Busy households want their floors vacuumed and mopped without tending a machine every day. They need a robot vacuum and mop with a station that charges it, empties its dust, refills its water, and washes and dries its mop. Their homes have hard floors, rugs, hair and children. The robot passes under sofas and keeps its wet mop off rugs. The station stands against a wall. Its user carries the water to the sink in one hand and clears tangled hair without tools.

The buyer makes household appliances on its own moulding and assembly lines and sells to the middle of the market, so cost matters, and repeated parts and quick assembly are welcome. It has a toolroom, presses, machining, plastics, rubber and electronics assembly, and regular suppliers of castings, wire, sheet metal, motors, pumps and sensors.

| Need | Target or limit |
|---|---|
| Volume | 60,000 a year |
| Robot body, bristles aside | at most 370 mm across, 100 mm high |
| Station with robot parked, cord aside | at most 420 wide, 420 deep, 360 mm high |
| Mass, empty | robot 5 kg; both 11 kg |
| Travel | at least 0.25 m/s |
| Suction rating of the robot | 6 kPa |
| Mop | presses with 10 N in all; rises 12 mm over rugs |
| Charge | 150 min of quiet cleaning; full again in 8 h |
| Robot's dust | 250 ml |
| Station | 1.5 L of dust, 1.5 L of clean water, room for what returns |
| Supply | 230 V, 740 W, CEE 7 sockets |
| Safety | IEC 60335-1 and 60335-2-2 |

**Design reasoning**

**Height and footprint come first**

Two limits shape everything: 100 mm under the sofa and 420 mm along the wall.

A robot like this usually carries its laser scanner in a turret. The scanner's turning head is 16.7 mm high. The body can't shrink to make room, because the mop drives reach 81.3 mm with their screw heads, just under a deck at 81.5, and with a lid the body is 87. A turret would bring it to at least 87 + 16.7 = 103.7 mm. So I put the scanner inside the nose, looking through a slot from 65 to 75.5 mm high and 69° to each side. The price is that the robot must turn to see behind itself.

For the station, tanks beside the bay would need 330 + 142 = 472 mm of width. I stack them over the bay instead. A deck at 120 mm roofs it, with the bag on one side and the water tank on the other. The robot reverses in, its nose and caster left outside, so the station stays shallow.

**Getting in and standing level**

If the robot stood on the station's floor plate, its wheels would be 3 mm higher than its caster. I cut slots through the plate, so the tyres stand on the room's floor. On centre, each wheel only crosses a lip 1.5 mm high. With the full 5 kg on two wheels of 35 mm radius, that takes 24.5 N × √(2 × 35 × 1.5 − 1.5²) = 0.25 N·m each, within the 0.3 N·m rated. Flared rails catch a robot that comes in 14 mm off centre. One tyre then first rides up on the 3 mm plate, which takes at most 24.5 N × √(2 × 35 × 3 − 3²) = 0.35 N·m for a moment, well under the 1 N·m of a stall. Two tapered pegs then centre its tail and hold it down against the push of contacts and seals.

**One gear set, five drives**

Wheels, mops and side brush all want roughly 80 to 160 rpm. I use one set for all five: three stages of 10 and 40 teeth, module 0.8, 64 to 1.

- Wheels: 5,100 / 64 = 80 rpm, which is 0.29 m/s on a 70 mm tyre. The motor's 4 W gives 7.5 N·mm, so 0.34 N·m after losses of 30%.
- Mops: 10,000 / 64 = 156 rpm. A pad under 5.3 N with a friction of 0.6 takes 5.3 × 0.6 × 40 mm = 0.13 N·m, against 0.25 rated.
- Side brush: 150 rpm and 0.03 N·m, or 0.4 N at the tips.

A stalled wheel makes 1 N·m, which puts 1,000 / 16 = 62 N on the output gear's teeth, so the cases are PA6 with 30% glass. The gears are acetal, the two middle ones on steel pins, and each output shaft runs in two ball bearings. The wheel's case is also its swing arm, with a sleeve round the motor as the pivot. It lets the wheel drop 26 mm.

The roller has its own 8 to 1 drive, for 1,190 rpm and about 0.05 N·m. It rides on a floating head, so that it follows the floor by its own weight. Whether that torque is enough on deep rugs must be tried.

**A mop that lifts itself**

A dragged cloth can't scrub itself clean in a tray, so I choose two turning pads, 120 mm across. A separate lift would add an actuator and its driver for each. Instead, the mop motor lifts its own pad. A lug on the spindle rides in a cam sleeve with a wrap spring round its foot. Forward, the sleeve turns with the lug. In reverse, the spring grips the sleeve and the pad climbs 15 mm.

Inside the spindle a spring of 20 coils and 0.168 N/mm, squeezed 28.9 mm with the pad down, gives 4.9 N; the weight of disc, pad and spindle brings it to 5.3. That makes about 10.5 N for both, to be measured with the pads turning, as the spindle's keys rub. With 24 coils the spring would have 0.14 N/mm and the pads 8.9 N, short of the 10 asked. The pads press 90 mm behind the drive wheels and the caster stands 125 mm ahead, so each newton on the pads takes 1 + 90 / 125 = 1.7 N off those wheels, whose grip on a wet floor has to be tested. Each wheel spring presses its tyre with about 0.27 N/mm × 30 mm × 34 / 60 = 4.6 N.

**Dust and water**

The bin drops into the robot's middle, between roller and fan. The station sucks it out through a rubber flap. The robot's own 6 kPa pulls on that flap's 20 mm hole with 1.9 N, so the rubber is 1 mm thick. A duct with a bore of 26.8 mm leads up to the bag. The 700 W motor sits between foam rings.

The tank holds clean and dirty water side by side, parted from front to back, so that filling one half doesn't shift the weight fore or aft. An air pump draws dirty water in, and a relief valve stops it at 60 mbar. That still loads a long wall with 0.006 × 159 × 209 = 200 N, so struts in the lid prop the walls and the divider. The wash tray slides out by hand without a hose to undo.

Water and mains share one deck. A wall up to 150 mm parts them, the wet side drains downward, and flame-retardant hoods cover the supply and the control board. Deck, hoods and motor can are flame-retardant ABS.

**How it is made**

At 60,000 a year nearly every own part is an injection moulding: ABS for shells, ducts and tanks, PC-ABS for the robot's upper housing, acetal where parts slide. That asks for draft, mostly 0.6 to 1°, thin even walls and cored bosses. The station's large walls are 3.2 mm. Shafts are turned from hexagon bar, gaskets are die-cut, and the bellows and roller sleeve are pressed in rubber and silicone. I buy motors, fan, scanner, camera, battery, pumps, valves, blower, filter, bag and power supply.

**Leads, assembly and care**

Sockets stand round the edge of the main board, and bundles follow the robot's rim, with slack at the wheel arms and the floating head. Drives are built on the bench. Then the chassis is filled from above: sensors, head, wheels, water, air, bumper, mop drives, scanner, board, housing. Battery, roller, brush and pads go in from below. The station is built upward from its base.

The bin lifts out under a magnetic lid. Pads peel off. The roller's guard unhooks by two finger tabs, then the roller swings down. Four screws free the battery cover.

**Check against the brief**

The model below still lacks the changes that I call for: to the hold of brush and caster, the mop springs and the tank's pivots. They hold up the release, for the brief.

- Robot body: 330 across, 87 high. Met.
- Parked: 366 wide, about 378 deep from the side brush's bristles to the cord grip, 321 high over the handle. Met.
- Mass: I allow 4.26 kg for the robot and 5 kg for the station, 9.26 in all. Met on that allowance; to be weighed.
- Speed: 0.29 m/s at the battery's 14.4 V. Met there; nearly flat, at 12 V, at most 0.29 × 12 / 14.4 = 0.24 under the rated load of 0.3 N·m a wheel. Level floors take less, so the speed is to be tested with the battery nearly flat; under 0.25, the wheel motors must turn faster.
- Suction: the fan is rated at 6 kPa. Met as a rating; the loss to the roller is to be tested.
- Mop force: 2 × (0.168 × 28.9 + 0.4) = 10.5 N. Not surely met, as a spring 10% weak gives 9.5. The springs need 18 coils, for 11.6 N, to be measured with the pads turning.
- Mop lift: 15 mm on a firm floor. Met while the tyres sink no more than 3 mm into a rug.
- Running time: 14.4 V × 5.2 Ah = 75 Wh allows 30 W over 150 minutes. Not shown: the pads take 6.5 W with the new springs and the roller up to 8 at the motor shafts. Losses, fan, wheels and electronics must be added, then tested; over 30 W, the pack must grow.
- Recharge: 5.2 Ah at 1 A, about 6 h with the taper. Met.
- Robot's dust: about 300 ml. Met.
- Bag: 72 × 176 × 143 mm, 1.8 L. Met.
- Clean water: 1.9 L to the brim, of which about 0.1 L stays below the outlet. Met. The dirty half's float stops the cycle at about 1.5 L, so a full clean half may not run through in one go. Whether it takes all that returns from 1.5 L is to be tested.
- Mains: a CEE 7/17 plug, 700 W and about 22 W for charging. Met, as the control board keeps the pumps off while the bin is emptied.
- Hair cleared without tools: met at the roller; missed at the side brush, which a screw holds, and at the caster, whose clip lies inside. Brush, caster and caster wheel must snap in and pull out by hand. Each needs a catch, still to be worked out, that yields to a hand but not to a rug; their hold has to be tested on rugs.
- Water in one hand: by the tank's handle, whose stubs must be tested with 3.4 kg of water.
- Against a wall: the cord grip keeps the exhaust slots about 6 mm clear; the airflow there is to be tested.
- Emptying, refilling and washing: drawn, but to be tested.
- Safety standards: to be tested. Volume: the processes suit it. Price: not costed.

Other weak spots: the full tank hangs about 15° nose-down, since its weight lies 21 mm ahead of the pivots, which must move forward by as much. Its latch doesn't draw the lid down, so the user presses it shut. Drying air is unheated, so the drying time has to be tested. Some low-voltage plugs are alike, so the final test and a look before the hood goes on must catch a swap. For the mains that wouldn't be enough, as a swap could leave the motor without its fuse: each of the three mains sockets on the control board is keyed to its own plug and takes no other.

design.py (build123d, millimetres) builds the pieces and their assembly, and ends with product, the parts list, where each made piece names the folder of its shop programs. Its other words: bodies: what moves as one, the first standing still; joins: how the copies of a body hold; joints: a tree, each at 0 in the pose drawn; flexible: thin and springy; stops: copies that meet at the end of a range; couples: gears, screws, belts and cables; followers: pushed along until they touch; springs: their two ends; cables: drawn only; order: each copy with the way it comes from, and how far; show: about six seconds of the product at work; bends: pressed aside as the other moves; limbs: a latch, tab or flap that bends as part of its piece; yearly: how many are made in a year; spec: the ratings, loads, sizes and flows of such a product; turn: leaves its place by turning; drives: what moves each axis; tools: tool points with their payload. Part 1 of 5:

FILE: design.py
"""Robot vacuum and mop with its emptying and washing station. The origin is on the floor under the robot's centre; the robot faces -y."""
import math
from functools import cache

from build123d import *


# ---------------------------------------------------------------- mouldings and screws
DRAFT, RIB_DRAFT = 1, 0.6
WALL, THIN, PANEL = 2.5, 2, 3.2  # PANEL: the station's large walls
BIG = dict(d=2.9, boss=6, pilot=2.3, depth=8.6, hole=3.2)  # thread-forming screws and their bosses
SMALL = dict(d=2.2, boss=4.8, pilot=1.75, depth=6.6, hole=2.5)
DEEP = dict(BIG, depth=9.4)  # under the gear cases
SIDES = 1, -1  # the robot's left (+x) and right

# ---------------------------------------------------------------- robot: skin
RADIUS, TOP = 165, 87
STRIP_Z, SEAM_Z = 20, 30  # the bumper's lower edge and its seam
BUMPER_END, BUMPER_TRAVEL, BUMPER_INNER = -11.5, 4, 161.9
SKIRT_START = BUMPER_END + BUMPER_TRAVEL + 1
SLOT_Z, SLOT_ANGLE, SLOT_CORNER, PILLAR_ANGLE = (65, 75.5), 69, 1.5, 22  # the lidar's slot
WINDOW_HALF, WINDOW_Z = 32.5, (35.5, 53)
LID_R, LID_PLAY, DECK_Z = 152.6, 0.9, (81.5, 83.7)  # top lid, and the deck under it
MAGNETS = [(s * x, y) for x, y in ((70, -118), (48, 134)) for s in SIDES]
MAGNET_SEAT = 6.15
BUTTONS, BUTTON_D = [(s * 14, -68) for s in SIDES], 16  # start and return
SLIDE_SWITCHES, SLIDE_TRAVEL = [(s * 22, -36) for s in SIDES], 2  # main switch and camera switch
DISH_Z, SLIDE_HIGH, SLIDE_PEG = (77.7, 79.5), (3.5, 5.5), 1.5  # the floor of the dishes in which their sliders stand; a switch's body and its peg
SCOOP_HALF, SCOOP_Y, SCOOP_Z = 15, 140, 73.5  # a finger reaches under the top lid's rear edge
PEG_X, PEG_Y, PEG_Z, PEG_D = 40, 142, 72, 12  # the station's two pegs, which centre the robot's tail and hold it down

# ---------------------------------------------------------------- robot: chassis
CHASSIS_Y, CHASSIS_R = BUMPER_TRAVEL / 2, 159.8  # set back, so that the bumper can travel
UNDER, LEDGE, REAR_UNDER = 15, 23, 27.5  # undersides: front floor, its rim, the floor over the mops
FLOOR, LEDGE_TOP, REAR = UNDER + WALL, LEDGE + WALL, REAR_UNDER + WALL
STEP_Y = 11
TOWERS, TOWER_TOP = [(s * x, y) for x, y in ((125, -86), (122, 52), (63, 124)) for s in SIDES], 73.5
BUMPER_POSTS = [(s * x, y) for x, y in ((87, -124.5), (153.3, -16)) for s in SIDES]
SPIGOT_HALF, SPIGOT_PLAY, BUMPER_ROCK = (2.8, 2.5), (0.25, 1.4), 0.7  # front and rear: the rear spigots have room for the bumper to rock
BUMPER_SPRING = dict(wire=0.45, outer=6, active_coils=16, free_length=33, fitted_length=22, ends="closed")
BUMPER_SWITCHES, SWITCH_SEAT = [(93, -111.5), (-81, -111.5)], 27
SWITCH_PITCH, SWITCH_T, SWITCH_PEG = 6.5, 5.8, (1.9, 5)
LEVER_PIVOT, LEVER_SWING, LEVER_PRESSED = (-5, 4), 13, 10.8
RIM_WALLS = [(15, 31, 60), (36, 60, 60), (-60, -36, 42)]  # from and to, in degrees from straight ahead, and the top
BATTERY_BAY, BATTERY_ROOF = (-51, 89, -102.5, -59), 57.7
PLUG_BAY, PLUG_ROOF, BATTERY_PLUG = (-70, -42, -92, -66), 42, (-61, -79)  # beside the pack, with room for a finger and thumb
COVER_SCREWS = [(-57, -62), (-57, -96), (94, -81), (42, -53)]
CARPET_SENSOR, SPEAKER = (-83, -77), (45, -124)
REFLEX_SENSORS = [(s * x, y, z, 90 + s * (a - 90)) for x, y, z, a in ((70, -131.6, LEDGE_TOP, 28), (140, 56, REAR, -68), (46, 71, REAR, 180), (108.5, -103, LEDGE_TOP, 46.5))
                  for s in SIDES]
REFLEX_EAR, REFLEX_EAR_Z = 12, 5  # six look for cliffs, two of them ahead of the wheels; two look for the raised mop discs
CAMERA_Y, CAMERA_Z, CAMERA_EAR = -147, 38, 30
LIDAR_Y, LIDAR_Z, LIDAR_EARS = -122, 47, [(s * x, y) for x, y in ((27, -13), (27, 12)) for s in SIDES]
SHROUD_Z, SHROUD_SCREWS = 62.5, [(s * 42, -93) for s in SIDES]
BOARD_Y, BOARD_Z, BOARD_T, TACT_HIGH = -57, 68, 1.6, 5
BOARD_SIZE, BOARD_SIDE = (170, 70), 46  # a circle segment with straight ends
BOARD_HOLES = [(-76, -8), (76, -8), (0, -27), (0, 7)]
BOARD_ARC = (BOARD_SIZE[0] ** 2 / 4 + (BOARD_SIZE[1] - BOARD_SIDE) ** 2) / (2 * (BOARD_SIZE[1] - BOARD_SIDE))
SOCKETS = {  # where each plug's mouth lies on the board's edge, and the way that it faces
    **{name: (x, BOARD_SIZE[1] / 2, 90) for name, x in (("left mop", 74), ("doser", 61), ("charge", 51), ("roller", 40), ("fan", 0), ("rear", -17), ("right mop", -70))},
    "left wheel": (BOARD_SIZE[0] / 2, 14, 0), "right wheel": (-BOARD_SIZE[0] / 2, 14, 180),
    **{name: (BOARD_ARC * math.sin(math.radians(a)), BOARD_ARC * (1 - math.cos(math.radians(a))) - BOARD_SIZE[1] / 2, a - 90)
       for name, a in (("battery", 22), ("front left", 14), ("speaker", 10), ("lidar", 5), ("camera", -5), ("carpet", -10), ("front right", -14.5), ("side brush", -19))}}
RECEIVER, WALL_SENSOR = (0, 149.5, 60), (-112, -100)
BEAM_Z, BEAM_HALF = RECEIVER[2] + 4, 10  # the infrared link with the station
PLATE_X, PLATE_Y, PLATE_Z, PLATE_T = 50, 151, 37, 0.6  # charging plates
PLATE_WIDTH, PLATE_FOOT, PLATE_HIGH, PLATE_HOLE, PLATE_BEND = 14, 13, 17, 8, 1

# ---------------------------------------------------------------- gear set of wheels, mops and side brush
MODULE, PINION_TEETH, WHEEL_TEETH, SHIFT, BACKLASH = 0.8, 10, 40, 0.4, 0.14
STAGE = MODULE * (PINION_TEETH + WHEEL_TEETH) / 2
TRAIN = 3 * STAGE  # from the output to the motor: 64 to 1
CASE_FLOOR, CASE_RIM, COVER_T, CASE_R = 1.8, 14.8, 1.6, 19.6
CASE_SCREWS = [(-20.3, 0), (56, -16.9), (56, 16.9)]
GEAR_PINS, PIN_LONG = [(2 * STAGE, 0, 0.7), (STAGE, 0, 2.8)], 14  # the gears' pins are captive between case and cover
PIN_BOSS = 5.4, 2.8  # diameter and height of the cover's boss round the second pin's seat
GEAR_Z = 2.4, 6, 9.6  # undersides of the two clusters and the output gear
LEAD_IN = 0.4  # the chamfer at the mouth of a seat
CLUSTER_WIDE, CLUSTER_HIGH, OUTPUT_WIDE, PINION_WIDE = 3.2, 8.6, 5, 3.7
BEARING_Z, BEARING_WIDE, FLANGE_T = -2.2, 3, 0.6
HEX, JOURNAL, KNURL, STUB = 6, 5.98, 5.6, 3.98  # output shafts; the inner rings are bonded with retaining compound
RELIEF = 0.1, 0.8  # depth and width of the undercut at the bearing's shoulder
AXLE_TIP, SHAFT_TIP, SHAFT_END, TAP_DEPTH = -14.5, -23.8, CASE_RIM + BEARING_WIDE, 7.5  # wheels and mops have the short shaft
MOTOR_D, MOTOR_LONG, MOTOR_PITCH, MOTOR_TAP, MOTOR_SHAFT, ENCODER_LONG = 24.4, 31, 17, 4, 10.5, 6  # 370 motors

# ---------------------------------------------------------------- wheels
PLATE_TOP = 3  # the station's floor plate; the wheels stand on the floor in its slots, level with the caster
TRACK, WHEEL_D, WHEEL_WIDE, WHEEL_GAP, RIM_R = 235, 70, 20, 0.6, 31
AXLE_Z = WHEEL_D / 2
ARM_X, ARM_TILT, ARM_SWING = TRACK / 2 + WHEEL_WIDE / 2 + WHEEL_GAP, 2, 26
PIVOT_Y, PIVOT_Z = -TRAIN * math.cos(math.radians(ARM_TILT)), AXLE_Z - TRAIN * math.sin(math.radians(ARM_TILT))
SLEEVE_R, SLEEVE_DRAFT, SADDLES = 14.2, 0.5, (106.5, 126.4)
HORN, FINGER = (4.4, 34.6), (0.3, 28.2)  # from the pivot: forward, up
SPRING_X, HOOK_Y, HOOK_Z = 137, 22.5, 67
WHEEL_SPRING = dict(wire=0.8, outer=7, active_coils=56, free_length=51, fitted_length=81, ends="hooks")  # 5.3 N at the tyre with the arm's weight, which leaves the mops their load
HOUSING_SCREWS, HOUSING_ROOF = [(113, -81), (110, 45), (138, 32.5)], AXLE_Z + CASE_R + THIN
DROP_SWITCH = (139, -40.7)

# ---------------------------------------------------------------- caster
CASTER_Y, TRAIL, CASTER_D, CASTER_WIDE, DOME_R = -125, 6, 24, 11, 14.5
FORK_TOP, SOCKET_TOP = 33, 43
STEM_D, STEM_FOOT, STEM_KNURL, STEM_GROOVE, STEM_END = 4, 26, 4.06, (3.2, 0.65), 45.5

# ---------------------------------------------------------------- roller head, about the roller's axis
ROLLER_D, ROLLER_LONG = 40, 165
ROLLER_AT = -10, -15, PLATE_TOP + ROLLER_D / 2
HOOD_HALF, HOOD_R, HOOD_FOOT, HOOD_BEAD = 86, 22.9, -13, 23.6
HEAD_ARMS, HEAD_PIVOT, HEAD_SWING, HEAD_ON_FLOOR = (-62, 32), (-38.5, -1), (-6.5, 3.4), -4.4
THROAT = (10 - 30, 10 + 30, 17, 35)
BELLOWS_LONG, BELLOWS_FOOT, BELLOWS_MOUTH = 6.7, (1.5, 0.95), 4.6  # its bonded foot, wide and thick; how far its mouth lies inside the fold
FOLD_REACH, FOLD_CREST, FOLD_R, FOLD_WALL = (7, 10.5, 6.5), (2.7, 3.4), 11, 1.45  # beside, above and below the throat; the wall is taken square to the axis
GUARD_HOOKS, HOOK_WIDE, GUARD_TAB = (-48, 58), 6, (24, 8)
ROLLER_TEETH, ROLLER_SHIFT, ROLLER_SLANT = (16, 32), 0.2, 44
ROLLER_STAGE = MODULE * sum(ROLLER_TEETH) / 2
ROLLER_TRAIN, ROLLER_RIM = ROLLER_STAGE + STAGE, 11.2  # 8 to 1
ROLLER_SCREWS = [(14, -22.5), (14, 22.5), (49.5, 0)]
ROLLER_MOTOR_PITCH, CORE_R, CORE_LONG = 16, (10, 8.4), 163.3  # a 385 motor; the core's two ends
SQUARE, SQUARE_GRIP, SQUARE_LONG, ROLLER_TILT = 6.9, 2.5, 4.5, 8.5  # the square that drives the roller, and how far the roller swings down to come off it
MOUTH, GUARD_T = 16.5, 2.2

# ---------------------------------------------------------------- side brush and mops
BRUSH_AT, BRUSH_BOX_ANGLE, BRUSH_TURN, BRUSH_R = (-95, -100, 43), -30, -76, 76  # the tips reach 6 past the robot's side
TUFT_ROOT, TUFT_SLANT = (14, 11), 9.6  # radius and height; the tufts droop so far that their tips press on the floor
MOP_X, MOP_Y, MOP_Z, MOP_BOX_ANGLE = 60, 90, 62.5, -9
PAD_D, PAD_T, MOP_LIFT = 120, 4, 15
MOP_STROKE = MOP_LIFT + 2  # the ramp runs on below the floor, so that the pad takes the spring's force
PAD_Z = MOP_LIFT
SPINDLE_FOOT, SPINDLE_TOP, SPINDLE_R, SPINDLE_HEX = PAD_Z + PAD_T + THIN, 60, 7.9, 11
SPINDLE_SEAT, DRIVER_WEB = SPINDLE_FOOT + 2.9, MOP_Z + AXLE_TIP - THIN  # the spring's two seats
DRIVER_D, DRIVER_FOOT, DRIVER_KEYS, KEY_R, KEY_WIDE = 11.2, 26.6, (60, 180, 300), 6.7, 3  # 18 mm of the keys are in mesh with the pad on the floor
CAM_TURN, CAM_ON_FLOOR, CAM_R, CAM_BORE, LUG_Z = 270, 238, 10.4, 24.2, 56.5
MOP_SPRING = dict(wire=0.55, outer=7, active_coils=20, free_length=66, fitted_length=round(DRIVER_WEB - SPINDLE_SEAT, 1), ends="closed")  # 5.3 N on each pad with the disc's weight
BRAKE_WIRE, BRAKE_TURNS, BRAKE_PITCH, BRAKE_KNEE, BRAKE_LEG = 0.8, 3.5, 0.82, 1, 2.4  # 8 N mm forward and 210 N mm in reverse, where lifting takes 90 at a friction of 0.3
BRAKE_HIGH = BRAKE_TURNS * BRAKE_PITCH + BRAKE_WIRE
DRIP_NOZZLES = [(s * 48, 118) for s in SIDES]

# ---------------------------------------------------------------- air and water in the robot
BIN, BIN_TOP, BIN_CORNER, BIN_SEAL = (-100, 56, 14, 62), 81, 2.2, (1.5, 1.1)  # the lid's gasket, and the gap that it is squeezed into
BIN_CATCHES = [(-22, 180, 14, 9), (-57, 0, 10, 2), (44, 0, 10, 2)]  # the latch in front and two hooks behind: x, turn, width, drop under the rim
BIN_INLET, BIN_MAGNET = (-27, 27, 41, 53), (45, 55.5, 48)
BIN_LEAD_IN = 1.6, 2.2  # the chamfer under its front, deep and high, which presses the bellows back as the bin goes in
FILTER = (-30, 30, 51, 77)
PORT_X, PORT_Z, PORT_D = 87, 46, 26  # the emptying port is at -x, the refill port at +x
FLAP_X, FLAP_HOLE, MUFFLER_Y = -86.3, 20, 144
FLAP_T, FLAP_SEAT = 1, BIN[3] - 1.1  # the emptying flap lies in a recess of the bin's back, where the port seal slides over it
SEAL_T, SEAL_GAP = 3, 2.1  # foam, and the gap that it is squeezed into
FILTER_SEAT, PORT_SEAT = BIN[3] + SEAL_GAP - 0.2, BIN[3] + SEAL_GAP - 0.3  # nearer by the lean of the bin's back
FAN_Y, FAN_R, FAN_Z, FAN_HIGH, EXHAUST = 106, 34, REAR + SEAL_GAP, 28.3, (8, 34)
INTAKE_Z, INTAKE_SCREWS = FAN_Z + FAN_HIGH + SEAL_GAP, [(-13, 141.5), (-24.5, 141.5)]
INTAKE_EAR = INTAKE_Z + 0.45
DUCT_SCREW = (-108, 108)
CISTERN, CISTERN_TOP, CISTERN_SCREWS = (60, 101.5, 12, 62), 78, [(69, 22), (92, 22)]
REFILL_Z, OUTLET_Z, OVERFLOW = 52, 36.5, (70, 53)
DOSER_Y, DOSER_EAR, EAR_Z, VALVE_Y, VALVE_EAR, NOZZLE_D = 94, 11, 35, 120, 10.5, 4.4

# ---------------------------------------------------------------- station
WIDE, FRONT, BACK, CORNER = 366, -71, 197, 24
BASE_TOP, BAND_Z, CUT_BACK, TOE = 120, 116, 26, 3
LEFT_TOP, RIGHT_TOP, SWEEP = 310, 298, (-48, -6)  # the shell's top and the ends of its slope
SHELL_SEAM = -30  # the hairline that sets the front off from each side
BAG_LID, LID_TOP = (-172, -74, -61, 187), 320
TANK_TOP, TANK_SEAM, TANK_CORNER = (34, 176, -64, 166), 310, 15
TANK_X = (TANK_TOP[0] + TANK_TOP[1]) / 2
HANDLE_Y, HANDLE_R, HANDLE_T, LATCH_WIDE = 68, 11, 3.7, 37
STUB_D, STUB_FLATS, KEY_ANGLE, KEY_SLANT = 5, 3.6, 104, 36  # the handle's pivots; their keyholes open down and back
TANK_BODY, TANK_FLOOR, DIVIDER_T = (42, 168, -60, 154), 148, 4.8
TANK_Y, LID_STRUTS, LID_SEAT = sum(TANK_BODY[2:]) / 2, (-8, 47, 102), TANK_SEAM - 0.2 + SEAL_GAP
LID_RIBS, LID_RIB_Z, LID_RIB_RUN = [TANK_X + s * x for x in (10, 53) for s in SIDES], 302, 30  # they keep the lid flat on its gasket from hinge to latch
TANK_VENT, RELIEF_AT = (60, 138), (125, 125)
TANK_HINGE, TANK_LUG, BAG_HINGE = (157.3, 317.7), 51, (184, 317)
TANK_WALL, WELL_WALL, WELL_PLAY, LID_WALL = 2.6, 3, 1.2, 2.5
TANK_SWING, BAG_SWING, HANDLE_SWING = 203.7, 199.2, 91.5  # both lids lie back on the shell's rear edge
TANK_PORTS, PORT_BORE, PORT_STUB = [(80, 20), (122, 75), (146, 133)], 15.6, (8, 7.4)  # clean water, dirty water, air
FLOATS, FLOAT_HIGH, FLOAT_RISE, PIPE_D, PIPE_TOP = [(63, -30), TANK_PORTS[2]], 10, (15, 126), 19.6, 295
FLOAT_Z = TANK_FLOOR + 2.4
REED_Z = [FLOAT_Z + FLOAT_HIGH / 2 + rise for rise in FLOAT_RISE]  # the first closes with the tank in and water in it, the second when the dirty half is full
WELL_Z, WELL_SCREWS = 143, [(x, y) for x in (56, 154) for y in (-42, 104)]
BAY_R, BAY_START, BEACON_Y = 172.5, 40, 175.2
BASE_TOWERS, BASE_TOWER_TOP = [(s * x, y) for x, y in ((169.5, 71), (166, 172)) for s in SIDES], 108
FEET = [(s * 150, y) for y in (-45, 150) for s in SIDES]
SHELL_SCREWS, SHELL_SCREW_Z = (-150, 119), 128
CHAMBER, CHAMBER_RIM, CHAMBER_WALL = (-167, -79, -46, 151), 314.8, 2.8
CHAMBER_X = (CHAMBER[0] + CHAMBER[1]) / 2
INLET_Z, BAG_MAGNETS = 270, [(CHAMBER_X + s * 12, -55.3) for s in SIDES]
COLLAR_Y = round(CHAMBER[3] - CHAMBER_WALL - (CHAMBER_RIM - INLET_Z) * math.tan(math.radians(RIB_DRAFT)) - SEAL_GAP, 1)
COLLAR_SEAT_X, COLLAR_SEAT_DROP = 31, 22  # the bag's collar stands on two ribs beside and under the inlet
CHAMBER_EARS = [(CHAMBER_X + s * 27, y) for y in (-52, 157) for s in SIDES]
AIR_BOX, AIR_BOX_TOP, BLOWER_AT = (-170, 33, -2, 114), 150, (-21, 56)
CHAMBER_SCREWS = [(CHAMBER_X + s * 30, BLOWER_AT[1] + t * 42) for s in SIDES for t in SIDES]
AIR_BOX_SCREWS = [(x, y) for x in (-150, -76) for y in (AIR_BOX[2] - 5, AIR_BOX[3] + 5)] + [(25, AIR_BOX[2] - 5), (25, AIR_BOX[3] + 5)]
CAN_SCREWS = [(s * 39, t * 39) for s in SIDES for t in SIDES]
VACUUM_HIGH = 93  # the emptying motor
DUCT_D, DUCT_Y, DUCT_LEG, DUCT_BEND = 30, 152, 7, 17.5
DUCT_SPAN = math.hypot(CHAMBER_X + PORT_X, INLET_Z - PORT_Z)
CONTACT_T, CONTACT_WIDE, CONTACT_Y, CONTACT_SCREW_Z, CONTACT_Z, CONTACT_PAD, CONTACT_BEND = 0.5, 8, 174, 86, 50, 7, 1.2
CONTACT_ROOT, CONTACT_LEAN, CONTACT_FREE = 5, 4, 3  # it springs 3 degrees further than it sits, and presses with 1.3 N
DRYER_AT, DRYER_SCREWS, DRYER_MOUTH = (131, 165, 12), [(-21, 21), (21, -21)], (-21.4, -3.6, 4, 13.4)
DRYING_OUTLETS, DRYING_TOP = [(48, 66, 15, 23), (-72, -44, 15, 23)], (12.4, 27.5)  # one behind each pad, the nearer one the smaller
SUPPLY_AT, SUPPLY_HOLES = (-24, -37, 127), [(s * 34.95, t * 22.25) for s in SIDES for t in SIDES]
CONTROL_AT, CONTROL_SIZE = (-22, 157, 127), (92, 60)
CONTROL_HOLES = [(s * (CONTROL_SIZE[0] / 2 - 4), t * (CONTROL_SIZE[1] / 2 - 4)) for s in SIDES for t in SIDES]
CONTROL_SOCKETS = {"mains": (-33, 17), "supply in": (-33, 5), "vacuum": (-33, -17), "supply out": (17, -25), "floats": (28, -25), "bag": (-0.5, 25), "contacts": (7, 25),
                   "beacon": (18, 25), "tray": (31, 25), "valve": (41, 16), "water": (41, 7), "air": (41, -2), "dryer": (41, -11)}
BOARD_HOOD, BOARD_HOOD_TOP, BOARD_HOOD_SCREWS = (-71, 27, 124, 190), 158, [(-75.8, 138), (-8, 119.2)]
SUPPLY_HOOD, SUPPLY_HOOD_TOP, SUPPLY_HOOD_SCREWS = (-65, 17, -65.4, -8.6), 161, [(-69.8, -37), (21.8, -37)]
SPLASH_X, SPLASH_TOP = 34.3, 150  # the wall between the deck's dry side and its wet side
PUMPS, PUMP_Y, PUMP_Z, PUMP_EAR, BARB_Z = (56, 98, 140), 175, 127, 17.5, 9  # changeover valve, water pump, air pump
VALVE_OUTLETS = [(-8, 7), (0, 7), (8, 7)]  # two to the pads and one to the robot
CORD_AT, PLUG_AT = (-135, 24), (-30, 256)
TRAY_R, TRAY_TOP, TRAY_RIBS, SUMP_Y, STRAINER_Y = 63, 13, 10.5, 164, 152
SUMP_Z, TRAY_FALL, TRAY_SENSOR, TRAY_MAGNET = 4.6, 1.3, 124, (-93, 138)  # the floor falls toward the sump by so many degrees; the sensor's bearing from +x
JETS, JET_Y, DRAIN_Z, JET_SEAT = (26, -26, 13), 156, 18.5, 177  # water for each pad, and the air pump's exhaust

# ---------------------------------------------------------------- outlines and drafted features
CUT = Mode.SUBTRACT
ALONG_X = Plane.YZ.location  # lays an outline in (y, z) and its height along +x


def slope(angle):
    return math.tan(math.radians(angle))


def polar(r, angle):
    """The point at r from the robot's centre, at an angle from straight ahead, positive toward +x."""
    return r * math.sin(math.radians(angle)), -r * math.cos(math.radians(angle))


def facing_up(wire):
    face = Face(wire)
    return face if face.normal_at().Z > 0 else -face


def outline(*corners, r=0):
    """A polygon; a corner's third number, or else r, rounds it."""
    face = facing_up(Wire.make_polygon([c[:2] for c in corners]))
    for corner in corners:
        if radius := corner[2] if len(corner) > 2 else r:
            face = face.fillet_2d(radius, [face.vertices().sort_by_distance((*corner[:2], 0))[0]])
    return facing_up(face.outer_wire())


def rect(x0, x1, y0, y1, r=0):
    return outline((x0, y0), (x1, y0), (x1, y1), (x0, y1), r=r)


def disc(x, y, d):
    return Face(Wire.make_circle(d / 2, Plane((x, y, 0))))


def hexagon(flats):
    return outline(*(polar(flats / math.sqrt(3), 60 * k + 30) for k in range(6)))


def hull(*circles):
    """The outline drawn taut round circles (x, y, r), which are given anticlockwise."""
    ways, edges = [], []
    for (x0, y0, r0), (x1, y1, r1) in zip(circles, circles[1:] + circles[:1]):
        ways.append(math.atan2(y1 - y0, x1 - x0) - math.acos((r0 - r1) / math.hypot(x1 - x0, y1 - y0)))
    on = lambda c, a: (c[0] + c[2] * math.cos(a), c[1] + c[2] * math.sin(a))
    for k, circle in enumerate(circles):
        start, turn = ways[k - 1], (ways[k] - ways[k - 1]) % math.tau
        edges.append(Edge.make_three_point_arc(*(on(circle, start + turn * t) for t in (0, 0.5, 1))))
        edges.append(Edge.make_line(on(circle, ways[k]), on(circles[(k + 1) % len(circles)], ways[k])))
    return facing_up(Wire(edges))


def grown(face, by):
    return facing_up(face.outer_wire().offset_2d(by, kind=Kind.INTERSECTION)) if by else face


def pad(face, z0, z1, draft=DRAFT):
    """An outline extruded from z0 to z1, narrowing by the draft; a negative draft widens it."""
    if draft < 0:
        return pad(grown(face, abs(z1 - z0) * slope(-draft)), z1, z0, -draft)
    height = (0, 0, abs(z1 - z0))
    solid = Solid.extrude_taper(face, height, draft) if draft else Solid.extrude(face, height)
    return Pos(0, 0, z0) * (solid if z1 > z0 else solid.mirror(Plane.XY))


def block(x0, x1, y0, y1, z0, z1, r=0, draft=0):
    return pad(rect(x0, x1, y0, y1, r), z0, z1, draft)


def post(x, y, d, z0, z1, draft=0):
    """A round boss or hole of diameter d at z0."""
    base = Plane((x, y, z0), x_dir=(1, 0, 0), z_dir=(0, 0, 1 if z1 > z0 else -1))
    if draft:
        return Solid.make_cone(d / 2, d / 2 - abs(z1 - z0) * slope(draft), abs(z1 - z0), base)
    return Solid.make_cylinder(d / 2, abs(z1 - z0), base)


def rib(a, b, thick, z0, z1, draft=RIB_DRAFT):
    angle = math.degrees(math.atan2(b[1] - a[1], b[0] - a[0]))
    return Pos(*a) * Rot(0, 0, angle) * block(0, math.dist(a, b), -thick / 2, thick / 2, z0, z1, 0, draft)


def turned(*profile, r=0):
    """A profile of (radius, z) corners revolved about z."""
    return Solid.revolve(Plane.XZ.location * outline(*profile, r=r), 360, Axis.Z)


def across_x(face, x0, x1, draft=0):
    """An outline in (y, z) extruded along x."""
    return ALONG_X * pad(face, x0, x1, draft)


def across_y(face, y0, y1, draft=0):
    """An outline in (x, z) extruded along y."""
    return Plane.XZ.location * pad(face, -y0, -y1, draft)


def both(*solids):
    """The features and their mirror images on the other side."""
    return [*solids, *(s.mirror(Plane.YZ) for s in solids)]


def boss(x, y, root, tip, screw=BIG):
    return post(x, y, screw["boss"] + 2 * abs(tip - root) * slope(RIB_DRAFT), root, tip, RIB_DRAFT)


def pilot(x, y, root, tip, screw=BIG):
    return post(x, y, screw["pilot"], tip, tip - math.copysign(screw["depth"], tip - root), RIB_DRAFT)


def lead_in(x, y, d, z, way):
    """The chamfer at the mouth of a hole that runs from z upward (1) or downward (-1)."""
    return post(x, y, d + 2 * LEAD_IN, z, z + way * (LEAD_IN + 0.1), 45)


def hose_barb(root):
    """The (radius, z) corners of a ridged barb for a 5 x 3 hose, from its root to its tip."""
    return [(2, root), (1.95, root + 3.5), (2.15, root + 3.5), (1.7, root + 7)]


def holes(points, d, z0, z1):
    return [post(x, y, d, z0, z1) for x, y in points]


def bosses(points, root, tip, screw=BIG):
    """Adds screw bosses with their pilot holes to the piece that is being built."""
    add([boss(x, y, root, tip, screw) for x, y in points])
    add([pilot(x, y, root, tip, screw) for x, y in points], mode=CUT)


def inset(box, by):
    return box[0] + by, box[1] - by, box[2] + by, box[3] - by


def spots(frame, points):
    """Where points of a frame's plan lie."""
    return [tuple((frame * Pos(*p)).position)[:2] for p in points]


def gear(teeth, shift, phase=0):
    """The outline of an involute gear with a tooth on +x, turned on by phase pitches."""
    pitch, pressure = MODULE * teeth / 2, math.radians(20)
    base, tip, root = pitch * math.cos(pressure), pitch + MODULE * (1 + shift), pitch - MODULE * (1.25 - shift)
    involute = lambda a: math.tan(a) - a
    thick = MODULE * (math.pi / 2 + 2 * shift * math.tan(pressure)) - BACKLASH / 2
    half = lambda r: thick / (2 * pitch) + involute(pressure) - involute(math.acos(min(base / r, 1)))
    low, edges = max(base, root), []
    for k in range(teeth):
        at = lambda r, side, n=k: (r * math.cos(a := math.tau * (n + phase) / teeth + side * half(r)), r * math.sin(a))
        edges += [Edge.make_three_point_arc(*(at(r, side) for r in (low, (low + tip) / 2, tip))) for side in SIDES]
        edges += [Edge.make_line(at(tip, -1), at(tip, 1)), Edge.make_line(at(root, 1), at(root, -1, k + 1))]
        if root < base:
            edges += [Edge.make_line(at(root, side), at(base, side)) for side in SIDES]
    return facing_up(Wire(edges))


def coil(spring):
    with BuildPart() as tube:
        with BuildSketch():
            Circle(spring["outer"] / 2)
            Circle(spring["outer"] / 2 - spring["wire"], mode=CUT)
        extrude(amount=spring["fitted_length"])
    return tube.part


def gasket(outer, thick, *inner):
    """A flat piece cut from sheet."""
    with BuildPart() as sheet:
        with BuildSketch():
            add(outer)
            for opening in inner:
                add(opening, mode=CUT)
        extrude(amount=thick)
    return sheet.part


# ---------------------------------------------------------------- where the modules stand
FLIP = Rot(180, 0, 0)
TO_BACK, TO_FRONT = Rot(-90, 0, 0), Rot(90, 0, 0)  # lay a piece's z along +y or -y
ARMS = [Plane((s * ARM_X, 0, AXLE_Z), x_dir=(0, PIVOT_Y, PIVOT_Z - AXLE_Z), z_dir=(s, 0, 0)).location for s in SIDES]
MOPS = [Pos(s * MOP_X, MOP_Y, MOP_Z) * Rot(0, 0, 90 + s * (MOP_BOX_ANGLE - 90)) for s in SIDES]
BRUSH = Pos(BRUSH_AT) * Rot(0, 0, BRUSH_BOX_ANGLE)
BOXES = [*ARMS, *MOPS, BRUSH]
HEAD = Pos(ROLLER_AT)
ROLLER_BOX = Plane((HOOD_HALF, 0, 0), x_dir=(0, -1, slope(ROLLER_SLANT)), z_dir=(1, 0, 0)).location
REFLEX = [Pos(x, y, z) * Rot(0, 0, angle) for x, y, z, angle in REFLEX_SENSORS]
HEAD_PINS = [(ROLLER_AT[0] + x + s * 5.7, ROLLER_AT[1] + HEAD_PIVOT[0]) for x, s in zip(HEAD_ARMS, (-1, 1))]
HEAD_PIN_Z = ROLLER_AT[2] + HEAD_PIVOT[1]
KEEPERS, KEEPER_Z = [(x, y + 3.8) for x, y in HEAD_PINS], HEAD_PIN_Z + 1.7  # washers that keep the head's pins in their saddles


def on_bin(x, turn):
    """A place in plan on the bin's back (turn 0) or front (180); y points out of the wall."""
    return Pos(x, BIN[2] if turn else BIN[3]) * Rot(0, 0, turn)


def on_arm(point, swing=0):
    """Where a point of a wheel arm, given forward and up from its pivot, lies in (y, z)."""
    a = math.radians(swing - ARM_TILT)
    return PIVOT_Y - point[0] * math.cos(a) + point[1] * math.sin(a), PIVOT_Z + point[0] * math.sin(a) + point[1] * math.cos(a)


def saddle_bore(inner_end):
    """The seat of a wheel arm's sleeve in chassis and housing; it follows the sleeve's draft."""
    return across_x(disc(PIVOT_Y, PIVOT_Z, 2 * SLEEVE_R + 0.3), 130, inner_end, SLEEVE_DRAFT)


# ================================================================ robot: chassis and skin
def make_chassis():
    """The tub that carries every module."""
    centre = Pos(0, CHASSIS_Y)
    tall = [(x, BOARD_Y + y, BOARD_Z) for x, y in BOARD_HOLES[::3]] + [(x, LIDAR_Y + y, LIDAR_Z) for x, y in LIDAR_EARS]
    cases = [(x, y, box.position.Z) for box in BOXES[2:] for x, y in spots(box, CASE_SCREWS)]
    tall += cases + [(x, y, INTAKE_EAR) for x, y in INTAKE_SCREWS] + [RECEIVER]
    tall += [(s * CAMERA_EAR, CAMERA_Y, CAMERA_Z) for s in SIDES] + [(PORT_X + s * VALVE_EAR, VALVE_Y, REFILL_Z - 1) for s in SIDES] + [(*DUCT_SCREW, PORT_Z - 1)]
    small = [(*spots(place, [(REFLEX_EAR, 0)])[0], place.position.Z + REFLEX_EAR_Z) for place in REFLEX]
    small += [(s * PLATE_X, PLATE_Y - PLATE_HOLE, PLATE_Z) for s in SIDES] + [(PORT_X + DOSER_EAR, DOSER_Y, EAR_Z)]
    mop_axes = [(s * MOP_X, MOP_Y) for s in SIDES]
    with BuildPart() as chassis:
        add(centre * turned((0, UNDER), (CHASSIS_R - 0.2, UNDER), (CHASSIS_R, REAR), (0, REAR)))
        room = centre * turned((0, FLOOR), (130.2, FLOOR), (140.2, LEDGE_TOP), (170, LEDGE_TOP), (170, 31), (0, 31))
        add(room & across_x(outline((-200, 10), (STEP_Y - 0.3, 10), (STEP_Y, 31), (-200, 31)), -200, 200), mode=CUT)
        rim = turned((CHASSIS_R - 3.2, LEDGE_TOP - 1), (CHASSIS_R - 0.5, LEDGE_TOP - 1), (CHASSIS_R - 0.9, 61), (CHASSIS_R - 2.8, 61))  # walls that back the bumper
        add([centre * (rim & pad(outline((0, 0), polar(200, a), polar(200, b)), LEDGE_TOP - 1, top, RIB_DRAFT)) for a, b, top in RIM_WALLS])
        # bays that open downward: battery, caster, speaker and the screw towers
        add([block(*BATTERY_BAY, UNDER, BATTERY_ROOF, 4, RIB_DRAFT), block(*PLUG_BAY, UNDER, PLUG_ROOF, 4, RIB_DRAFT), post(0, CASTER_Y, 47.4, UNDER, FORK_TOP + 2.8, DRAFT),
             post(0, CASTER_Y, 9, FORK_TOP, SOCKET_TOP, DRAFT), post(*SPEAKER, 27, UNDER, LEDGE_TOP + 0.5, DRAFT), post(*SPEAKER, 23.6, LEDGE_TOP, 30, DRAFT)])
        add([post(x, y, 11.6, UNDER, TOWER_TOP, RIB_DRAFT) for x, y in TOWERS])
        # the bin's well, open to the throat, the filter and the emptying duct
        well = block(*inset(BIN, -2.9), REAR - 1, BIN_TOP - 5, BIN_CORNER + 2.7, 0.5).cut(block(*inset(BIN, -0.3), REAR - 1, BIN_TOP, BIN_CORNER, -0.5))
        add(well.cut(block(-36, 36, 50, 70, REAR, 90, 0, -DRAFT), block(-110, -68, 55, 70, REAR, 90, 0, -DRAFT)))
        add([post(x, y, CAM_BORE + 4.2, UNDER, 36, DRAFT) for x, y in mop_axes] + [post(0, FAN_Y, 54.6, UNDER, REAR + 1.6)])
        add([post(x, y, 3.15, REAR - 1, REAR + 7, RIB_DRAFT) for x, y in DRIP_NOZZLES] + [post(*CARPET_SENSOR, 16, UNDER, FLOOR + 3)])
        add([rib((x, 141), (x, 153), 1.8, UNDER, 58) for x in (EXHAUST[0] - 1.1, EXHAUST[1] + 1.1)])  # the muffler's slot
        # ribs that keep the charging plates, the dosing pump and the beacon receiver from turning on their screws
        add(both(block(PLATE_X - 6, PLATE_X + 6, PLATE_Y - PLATE_FOOT - 1.8, PLATE_Y - PLATE_FOOT, UNDER, PLATE_Z + 2, 0, RIB_DRAFT)))
        add([rib((PORT_X + s * 6.85, DOSER_Y - 15), (PORT_X + s * 6.85, DOSER_Y - 11), 1.8, UNDER, OUTLET_Z + 1.5) for s in SIDES])
        add([rib(RECEIVER[:2], (0, RECEIVER[1] + 8.5), 3, UNDER, RECEIVER[2]), post(0, RECEIVER[1] + 7, 1.7, RECEIVER[2], RECEIVER[2] + 1.5)])
        # walls and seats for the wheel housings, the bumper's springs and switches and the head's pins
        x, y = BUMPER_POSTS[2]
        seat = y + 3 + BUMPER_SPRING["fitted_length"]
        channel = block(x - 5.3, x + 4.9, -7, seat + 3.5, UNDER, PIVOT_Z, 0, RIB_DRAFT).cut(block(x - 3.1, x + 3.1, -9, seat, LEDGE_TOP, 40, 0, -RIB_DRAFT))
        add(both(channel, boss(*HOUSING_SCREWS[0], UNDER, PIVOT_Z)))
        add([block(x - 5.5, x + 5.5, y - 2, y + 2, UNDER, SWITCH_SEAT, 1, DRAFT) for x, y in BUMPER_SWITCHES])
        add([post(x + s * SWITCH_PITCH / 2, y, SWITCH_PEG[0], SWITCH_SEAT, SWITCH_SEAT + SWITCH_PEG[1]) for x, y in BUMPER_SWITCHES for s in SIDES])
        add([block(x - 3.4, x + 3.4, y - 4, y + 8, UNDER, KEEPER_Z, 1, DRAFT) for x, y in HEAD_PINS])
        add([rib(a, b, 1.6, UNDER, REAR + 3) for a, b in (((-30, 66.5), (30, 66.5)), ((-40, 150), (-6, 157)))] + [rib((-66, -46), (16, -46), 1.6, UNDER, FLOOR + 5)])
        add([boss(x, y, UNDER, z) for x, y, z in tall] + [boss(x, y, UNDER, z, SMALL) for x, y, z in small] + [boss(x, y, UNDER, 22.5, SMALL) for x, y in COVER_SCREWS])
        add(centre * turned((131, UNDER), (131, 10), (175, 10), (175, LEDGE), (141, LEDGE)), mode=CUT)
        add(across_x(outline((STEP_Y + 2.3, 10), (200, 10), (200, REAR_UNDER), (STEP_Y + 2.8, REAR_UNDER)), -200, 200), mode=CUT)
        # a sunk floor and two saddles under each wheel motor
        add(both(block(100, 129, -78.5, -38, LEDGE + 1, UNDER, 2, DRAFT).cut(room)))
        add(both(block(99, 132, -76, -36, FLOOR, LEDGE_TOP + 0.1, 0, -DRAFT)), mode=CUT)
        add(both(*(rib((x, -77.5), (x, -42.5), WALL, FLOOR - 1, PIVOT_Z) for x in SADDLES), rib((104.2, -43), (104.2, 13), WALL, FLOOR - 1, PIVOT_Z)))
        add(both(saddle_bore(102.5)), mode=CUT)
        add(both(*(boss(x, y, REAR - 1, z) for x, y in HOUSING_SCREWS[1:] for z in (PIVOT_Z, LEDGE))))
        # openings for the wheels, the head and the side brush
        wheel = outline((106.2, -40), (127.8, -40), (127.8, -75.5), (147.3, -75.5), (147.3, -52), (144.9, -50), (144.9, -29), (147.3, -27), (147.3, 25.5),
                        (128.8, 25.5), (128.8, 37), (106.2, 37))
        arms, edge = [ROLLER_AT[0] + x for x in HEAD_ARMS], STEP_Y - 0.45
        head = outline((-99, -42), *(p for x in arms for p in ((x - 2.3, -42), (x - 2.3, -57.8), (x + 2.3, -57.8), (x + 2.3, -42))), (66, -42), (66, -47), (92, -47),
                       (92, edge), (38, edge), (38, BIN[2] + 1.6), (-38, BIN[2] + 1.6), (-38, edge), (-99, edge))
        add([*both(pad(wheel, UNDER - 1, PIVOT_Z + 1, -RIB_DRAFT)), pad(head, UNDER - 1, 25, -RIB_DRAFT), post(*BRUSH_AT[:2], 14, 30, UNDER - 1, DRAFT)], mode=CUT)
        add(block(-38.3, 38.3, 5, BIN[2] + 1.9, 24, 90, 0, -RIB_DRAFT), mode=CUT)
        add([block(*inset(BATTERY_BAY, 2.2), UNDER, BATTERY_ROOF - WALL, 1.8, RIB_DRAFT), block(*inset(PLUG_BAY, THIN), UNDER, PLUG_ROOF - THIN, THIN, RIB_DRAFT),
             post(0, CASTER_Y, 42.8, UNDER - 1, FORK_TOP + 0.3, DRAFT),
             post(*SPEAKER, 22.6, UNDER - 1, LEDGE + 0.5, DRAFT), post(*SPEAKER, 20.2, 31, LEDGE_TOP + 0.5, RIB_DRAFT), post(*CARPET_SENSOR, 12, FLOOR, 25)], mode=CUT)
        add([post(x, y, 7.8, UNDER - 1, TOWER_TOP - THIN, RIB_DRAFT) for x, y in TOWERS] + [post(0, FAN_Y, 50.6, REAR, 40)]
            + [post(x, y, CAM_BORE + 0.12, 36, REAR, RIB_DRAFT) for x, y in mop_axes]
            + both(Pos(MOP_X, MOP_Y - BRAKE_KNEE) * block(CAM_R, CAM_R + 5, -0.65, 0.65, 36, REAR, 0, RIB_DRAFT)) + [post(0, CASTER_Y, STEM_D + 0.3, FORK_TOP, SOCKET_TOP, 0.5)], mode=CUT)
        add(holes(TOWERS, BIG["hole"], TOWER_TOP - 3, TOWER_TOP + 1) + holes(mop_axes, 2 * SPINDLE_R + 0.4, 26, 31) + holes(CISTERN_SCREWS, BIG["hole"], 26, 31)
            + [post(*CARPET_SENSOR, 10, 14, 18), Pos(BATTERY_PLUG) * block(-3.6, 3.6, -5.2, 5.2, PLUG_ROOF - 3, PLUG_ROOF + 1), post(*OVERFLOW, 7, 26, 31)]
            + [post(x, y, 1.5, 27, 38, RIB_DRAFT) for x, y in DRIP_NOZZLES]
            + [Pos(*SPEAKER) * block(x - 1, x + 1, -6, 6, 22, 27, 0.9) for x in (-4.5, 0, 4.5)] + [place * block(-6.2, 6.2, -2.7, 2.7, -3, 0.1, 1) for place in REFLEX]
            + [Pos(where) * block(-half, half, -3, 3 + BUMPER_TRAVEL, 22, LEDGE_TOP + 0.1, 0.6) for k, where in enumerate(BUMPER_POSTS) for half in (SPIGOT_HALF[k // 2] + SPIGOT_PLAY[k // 2],)]
            + [block(x - 4, x + 4, y - 1.6, y + 1.6, HEAD_PIN_Z - 1.55, 26, 0, -DRAFT) for x, y in HEAD_PINS], mode=CUT)
        bosses([(x, BOARD_Y + y) for x, y in BOARD_HOLES[1:3]], BATTERY_ROOF - 1, BOARD_Z)
        bosses(SHROUD_SCREWS, BATTERY_ROOF - 1, SHROUD_Z, SMALL)
        add([pilot(x, y, 0, z, DEEP if (x, y, z) in cases else BIG) for x, y, z in tall] + [pilot(x, y, 0, z, SMALL) for x, y, z in small] + [pilot(x, y, 0, KEEPER_Z, SMALL) for x, y in KEEPERS]
            + [pilot(x, y, 30, UNDER, SMALL) for x, y in COVER_SCREWS] + both(*(pilot(x, y, 0, PIVOT_Z) for x, y in HOUSING_SCREWS)), mode=CUT)
        add([post(x, y, 3.8, UNDER - 1, min(z - 11, (REAR_UNDER if y > STEP_Y else UNDER) + 30), RIB_DRAFT) for x, y, z in tall], mode=CUT)  # tall bosses are cored from below
    return chassis.part


def make_bottom_cover():
    """Closes the battery bay and the pocket of its plug."""
    x0, x1, y0, y1 = BATTERY_BAY
    with BuildPart() as cover:
        add(pad(outline((-61, y0 + 1), (x1 - 8, y0 + 1), (99, -84), (99, -76), (x1 + 1, y1), (50, y1), (47, -49), (37, -49), (34, y1), (-52, y1), (-54, y1 + 2), (-61, y1 + 2),
                        (PLUG_BAY[0], PLUG_BAY[3]), (PLUG_BAY[0], PLUG_BAY[2]), r=2), 0, -THIN, 10))
        add([rib((x, y0 + 3), (x, y1 - 3), 1.2, 0, 2.7, 0) for x in range(-35, 80, 27)])  # ribs carry the battery
        add(holes(COVER_SCREWS, SMALL["hole"], -3, 1), mode=CUT)
    return cover.part


def peg_socket(room, top):
    """The U that a peg of the station lies in."""
    r = PEG_D / 2 + room
    return Pos(PEG_X, 0) * outline((-r, PEG_Z - r, r - 0.2), (r, PEG_Z - r, r - 0.2), (r + 0.15, top, 1), (-r - 0.15, top, 1))

def housing_openings():
    """Emptying port, refill port, contact windows, beacon window, exhaust slots and the pegs' sockets in the skirt."""
    faces = [disc(-PORT_X, PORT_Z, PORT_D), disc(PORT_X, REFILL_Z, 12), rect(-BEAM_HALF - 1, BEAM_HALF + 1, BEAM_Z - 3.5, BEAM_Z + 3.5, 3)]
    faces += [rect(s * PLATE_X - 6.5, s * PLATE_X + 6.5, PLATE_Z + 4, PLATE_Z + 15, 1.5) for s in SIDES]
    faces += [rect(*EXHAUST, z, z + 2.5, 1) for z in range(35, 57, 5)]
    start = lambda face: math.sqrt(161 ** 2 - max(abs(face.bounding_box().min.X), abs(face.bounding_box().max.X)) ** 2) - 1
    return [across_y(face, start(face), 200, -RIB_DRAFT) for face in faces] + both(across_y(peg_socket(0.1, DECK_Z[0] - 0.3), PEG_Y - 1, 200, -RIB_DRAFT))


def make_upper_housing(pierced=True):
    deck0, deck1 = DECK_Z
    with BuildPart() as housing:
        add(turned((0, STRIP_Z), (RADIUS + 0.1, STRIP_Z), (RADIUS - 0.6, TOP, 1.5), (0, TOP)))
        add(turned((0, 10), (RADIUS - 2.3, 10), (RADIUS - 3.1, TOP - WALL), (LID_R + 3.3, TOP - WALL), (LID_R + 3.1, deck0), (0, deck0)), mode=CUT)
        front = Pos(0, CHASSIS_Y) * turned((0, 78), (CHASSIS_R - 0.1, 78), (CHASSIS_R - 0.3, TOP + 1), (0, TOP + 1))  # stays inside the bumper
        add(across_x(outline((-200, 10), (SKIRT_START - 0.4, 10), (SKIRT_START + 0.5, 95), (-200, 95)), -200, 200).cut(front), mode=CUT)
        add(post(0, 0, 2 * (LID_R + LID_PLAY), TOP, deck1, DRAFT), mode=CUT)
        add(across_x(outline((22, 10), (200, 10), (200, REAR_UNDER), (32, REAR_UNDER)), -200, 200), mode=CUT)  # clears the mop discs
        skirt = post(0, 0, 2 * RADIUS - 3.5, STRIP_Z, TOP - 1).cut(post(0, 0, 2 * (LID_R + LID_PLAY) + 1, deck1 - 0.5, TOP))  # the pegs' sockets and the finger scoop
        add(both(across_y(peg_socket(2.2, TOP + 2), 130, 170) & block(0, 60, PEG_Y - 3.2, 180, TOP, 50, 0, DRAFT) & skirt))
        add(block(-SCOOP_HALF - THIN, SCOOP_HALF + THIN, SCOOP_Y - THIN, 180, TOP - 1, SCOOP_Z - THIN, 7, 5) & skirt)
        add(block(-SCOOP_HALF, SCOOP_HALF, SCOOP_Y, 180, TOP, SCOOP_Z, 5, 5), mode=CUT)
        bosses(TOWERS, deck0 + 0.5, TOWER_TOP)
        add([post(x, y, 9.4, deck0 + 0.5, deck0 - 1.5) for x, y in MAGNETS] + [post(x, y, BUTTON_D + 3.4, deck0 + 0.5, deck0 - 2.5) for x, y in BUTTONS])
        add([block(x - 13, x + 13, y - 10, y + 10, deck0 + 0.5, DISH_Z[0], 7, 25) for x, y in SLIDE_SWITCHES])  # finger dishes round the sliders
        add(holes(MAGNETS, MAGNET_SEAT, deck1 - 2, TOP) + [post(x, y, BUTTON_D + 0.5, deck0 - 2.5, TOP, DRAFT) for x, y in BUTTONS]
            + [Pos(where) * cut for where in SLIDE_SWITCHES for cut in (block(-12, 12, -9, 9, deck1, DISH_Z[1], 6, 25), block(-4.3, 4.3, -2.3, 2.3, DISH_Z[0] - 1, deck1, 0.8))]
            + [block(*inset(BIN, -0.6), deck0 - 1, TOP, BIN_CORNER + 0.6)]
            + [on_bin(x, turn) * block(-wide / 2 - 3, wide / 2 + 3, -1, 4.6 if turn else 2, deck0 - 1, TOP, 1) for x, turn, wide, _ in BIN_CATCHES], mode=CUT)
        if pierced:
            add(housing_openings(), mode=CUT)
    return housing.part


def make_top_lid():
    """Lifts off to the bin and the switches; about its top face."""
    seat = DECK_Z[1] - TOP
    with BuildPart() as lid:
        add(turned((0, -2.8), (LID_R - 1.6, -2.8), (LID_R - 1.6, seat + 0.1), (LID_R, seat + 0.1), (LID_R - 0.06, 0, 0.6), (0, 0)))
        add(holes(MAGNETS, 8.6, seat, -1))
        add(holes(MAGNETS, MAGNET_SEAT, seat, seat + 2) + holes(BUTTONS, BUTTON_D + 0.8, -5, 1), mode=CUT)
    return lid.part


def make_button():
    """A cap whose stem stands on its switch."""
    high = TOP - BOARD_Z - BOARD_T - TACT_HIGH
    collar = DECK_Z[0] - 2.9 - (TOP - high)  # 0.4 under the deck's boss, so that the switch is never held down
    r = BUTTON_D / 2
    with BuildPart() as button:
        add(turned((0, 0), (1.4, 0), (1.55, high - 1.6), (r - 1.6, high - 1.6), (r - 1.45, collar - 1.2), (r + 1.4, collar - 1.2), (r + 1.4, collar),
                   (r, collar), (r - 0.15, high, 0.6), (0, high)))
    return button.part


def make_slider():
    """Stands on a slide switch's peg, with its flange under the dish; about the flange's top."""
    peg = BOARD_Z + BOARD_T + SLIDE_HIGH[1] - DISH_Z[0] + 0.2
    with BuildPart() as slider:
        add([block(-7, 7, -3.5, 3.5, 0, -1.2, 1, DRAFT), block(-3, 3, -2, 2, 0, DECK_Z[1] - DISH_Z[0], 0.8, DRAFT), block(-2, 2, -2, 2, -1, peg - 1.7, 0.5, DRAFT)])
        add(pad(rect(-SLIDE_PEG / 2 + 0.02, SLIDE_PEG / 2 - 0.02, -SLIDE_PEG / 2 + 0.02, SLIDE_PEG / 2 - 0.02), peg, peg - 2, 0), mode=CUT)
    return slider.part


def bumper_openings():
    """The lidar's slot between its pillars, and the obstacle window."""
    low, high = SLOT_Z
    flare = 60 * slope(6)
    ring = turned((RADIUS - 6, low + flare / 10), (RADIUS + 60, low - flare), (RADIUS + 150, low - flare), (RADIUS + 150, high + flare), (RADIUS + 60, high + flare),
                  (RADIUS - 6, high - flare / 10))
    slot = ring & pad(outline((0, 0), polar(400, -SLOT_ANGLE), (-400, -400), (400, -400), polar(400, SLOT_ANGLE)), 40, 100, 0)
    slot = slot.fillet(SLOT_CORNER, [e for e in slot.edges().filter_by(GeomType.LINE) if abs(e.center().X) > RADIUS and e.length > 60])
    x, y = polar(RADIUS - 1, PILLAR_ANGLE)
    pillar = pad(outline((x - 0.8, y - 0.3), (x + 0.8, y + 0.3), (x + 1.3, y + 9), (x - 1.3, y + 9)), 40, 100, 0)
    return [slot.cut(*both(pillar)), across_y(rect(-WINDOW_HALF, WINDOW_HALF, *WINDOW_Z, 5), -156, -220, -DRAFT)]


def bumper_post(x, y):
    """A spigot that runs in a slot of the chassis, with a shoe that slides on the rim and a rib to the wall."""
    reach = math.sqrt((BUMPER_INNER + 1.2) ** 2 - x * x) if abs(x) < 100 else 25
    half = SPIGOT_HALF[abs(x) > 100]
    parts = [*(block(x - half, x + half, y - 3, y + 3, SEAM_Z, end, 0, RIB_DRAFT) for end in (40, LEDGE - 0.2)),
             block(x - 1, x + 1, -reach, y - 2, SEAM_Z, 39, 0, RIB_DRAFT), block(x - 1, x + 1, y - 9, y - 2, SEAM_Z, LEDGE_TOP + 0.15, 0, RIB_DRAFT)]
    return parts if abs(x) < 100 else parts + [rib((x, y), (math.copysign(BUMPER_INNER + 0.4, x), y), THIN, SEAM_Z, 38)]


def make_bumper(pierced=True):
    with BuildPart() as bumper:
        add(turned((BUMPER_INNER, SEAM_Z), (RADIUS, SEAM_Z), (RADIUS - 0.55, TOP, 1.2), (BUMPER_INNER + 0.55, TOP)))
        add(across_x(outline((BUMPER_END, SEAM_Z), (BUMPER_END, 20), (200, 20), (200, 95), (BUMPER_END - 0.7, 95)), -200, 200), mode=CUT)
        add([part for x, y in BUMPER_POSTS for part in bumper_post(x, y)])
        add([pilot(x, y, 40, LEDGE - 0.2, SMALL) for x, y in BUMPER_POSTS], mode=CUT)
        if pierced:
            add(bumper_openings(), mode=CUT)
    return bumper.part


def make_bumper_strip():
    """The band under the bumper's seam; its tabs reach under the chassis."""
    top = LEDGE - 0.2
    with BuildPart() as strip:
        add(turned((161.2, STRIP_Z), (RADIUS - 0.2, STRIP_Z, 2), (RADIUS, SEAM_Z - 0.5), (RADIUS - 0.5, SEAM_Z), (162.5, SEAM_Z), (162.3, top), (161.2, top)))
        add(across_x(outline((BUMPER_END - 0.2, 15), (200, 15), (200, 35), (BUMPER_END + 0.1, 35)), -200, 200), mode=CUT)
        for x, y in BUMPER_POSTS:
            out = 158 / math.hypot(x, y)
            add(pad(hull((x, y, 3.8), (x * out, y * out - 0.3, 4)), STRIP_Z, top, 0))
        add(holes(BUMPER_POSTS, SMALL["hole"], 19, 24) + holes(BUMPER_POSTS, 4.8, 19, STRIP_Z + 1.2), mode=CUT)
    return strip.part


def make_obstacle_window():
    """A tinted pane, bonded by its flange inside the bumper."""
    low, high = WINDOW_Z
    inner = lambda z: BUMPER_INNER + 0.55 * (z - SEAM_Z) / (TOP - SEAM_Z) - 0.05
    band = lambda a, b: turned((inner(SEAM_Z) + a, SEAM_Z), (inner(SEAM_Z) + b, SEAM_Z), (inner(60) + b, 60), (inner(60) + a, 60))
    with BuildPart() as pane:
        add(band(-1.4, 0) & across_y(rect(-WINDOW_HALF - 3, WINDOW_HALF + 3, low - 2.5, high + 2.5, 7), -150, -170, DRAFT))
        add(band(-1, 1.4) & across_y(rect(-WINDOW_HALF + 0.1, WINDOW_HALF - 0.1, low + 0.1, high - 0.1, 5), -156, -170, DRAFT))
        add(band(-3, -0.5) & across_y(rect(-WINDOW_HALF + 2, WINDOW_HALF - 2, low + 2, high - 2, 3.5), -150, -170, DRAFT), mode=CUT)
    return pane.part


def make_lidar_shroud():
    """The black floor and back wall of the room that the lidar scans."""
    back = [(-117, -86), (-22, -100.5), (22, -100.5), (117, -86)]
    with BuildPart() as shroud:
        add(post(0, CHASSIS_Y, 2 * CHASSIS_R - 2, 0, 1.8) & pad(outline(*back, (119, -94), (135, -96), (135, -170), (-135, -170), (-135, -96), (-119, -94)), 0, 1.8, 0))
        add(pad(outline(*back, *((x, y - THIN) for x, y in back[::-1])), 0, DECK_Z[0] - SHROUD_Z - 0.2, RIB_DRAFT))
        add([pad(hull((x, y, 3.2), (x, y - 4, 3.3)), 0, 1.8, 0) for x, y in SHROUD_SCREWS])
        add([post(0, LIDAR_Y, 37, -1, 3), post(WALL_SENSOR[0] + 8, WALL_SENSOR[1] + 6, 5, -1, 3)] + holes(SHROUD_SCREWS, SMALL["hole"], -1, 3), mode=CUT)
    return shroud.part


def board_outline():
    half, back = BOARD_SIZE[0] / 2, BOARD_SIZE[1] / 2
    side = back - BOARD_SIDE
    corners = [(half, side), (half, back), (-half, back), (-half, side)]
    return facing_up(Wire([*(Edge.make_line(a, b) for a, b in zip(corners, corners[1:])), Edge.make_three_point_arc((-half, side), (0, -back), (half, side))]))


def make_main_board():
    return gasket(board_outline(), BOARD_T, *(disc(x, y, BIG["hole"]) for x, y in BOARD_HOLES))


def make_charging_plate():
    """An angle of plated brass; the origin is under the foot, in the contact face."""
    t, r = PLATE_T, PLATE_BEND
    with BuildPart() as plate:
        add(across_x(outline((-PLATE_FOOT, 0), (0, 0, r + t), (0, PLATE_HIGH), (-t, PLATE_HIGH), (-t, t, r), (-PLATE_FOOT, t)), -PLATE_WIDTH / 2, PLATE_WIDTH / 2))
        add(post(0, -PLATE_HOLE, SMALL["hole"], -1, 2), mode=CUT)
    return plate.part


def make_bumper_spring():
    return coil(BUMPER_SPRING)


# ================================================================ the gear set that wheels, mops and side brush share
def case_outline(less=0):
    (rear, low, high), big, nose = [(x, y, 3.9 - less) for x, y in CASE_SCREWS], (0, 0, CASE_R - less), 6.7 - less
    return hull(rear, big, low, (TRAIN + 1, -7.5, nose), (TRAIN + 1, 7.5, nose), high, big)


def chamber_outline(less=0):
    big, nose = (2 * STAGE, 0, 17.75 - less), 4.8 - less
    return hull((0, 0, 17.7 - less), big, (TRAIN + 1, -7.5, nose), (TRAIN + 1, 7.5, nose), big)


def gear_chamber():
    """Adds the tub with its bearing seat, pin seats and motor face to the piece that is being built."""
    add([pad(case_outline(), 0, CASE_RIM, RIB_DRAFT), post(0, 0, 13.6, 0, BEARING_Z)])
    add(pad(chamber_outline(), CASE_RIM, CASE_FLOOR, RIB_DRAFT), mode=CUT)
    add([post(2 * STAGE, 0, 5.4, 1, GEAR_Z[0] - 0.1), post(STAGE, 0, 5.4, 1, GEAR_Z[1] - 0.1, DRAFT)])
    add([post(0, 0, 9.96, -3, 3), post(0, 0, 11.5, BEARING_Z + BEARING_WIDE - FLANGE_T, 3), post(TRAIN, 0, 6.5, -1, 3), *(post(x, y, 2, z, 7) for x, y, z in GEAR_PINS),
         *holes([(TRAIN, s * MOTOR_PITCH / 2) for s in SIDES], 3.2, -1, 3)], mode=CUT)
    add([lead_in(0, 0, 9.96, BEARING_Z + BEARING_WIDE - FLANGE_T, -1), *(lead_in(x, y, 2, z - 0.1, -1) for (x, y, _), z in zip(GEAR_PINS, GEAR_Z))], mode=CUT)


def make_gear_case():
    with BuildPart() as case:
        gear_chamber()
        add([post(x, y, BIG["hole"] + 0.3, CASE_RIM, 0, RIB_DRAFT) for x, y in CASE_SCREWS], mode=CUT)
    return case.part
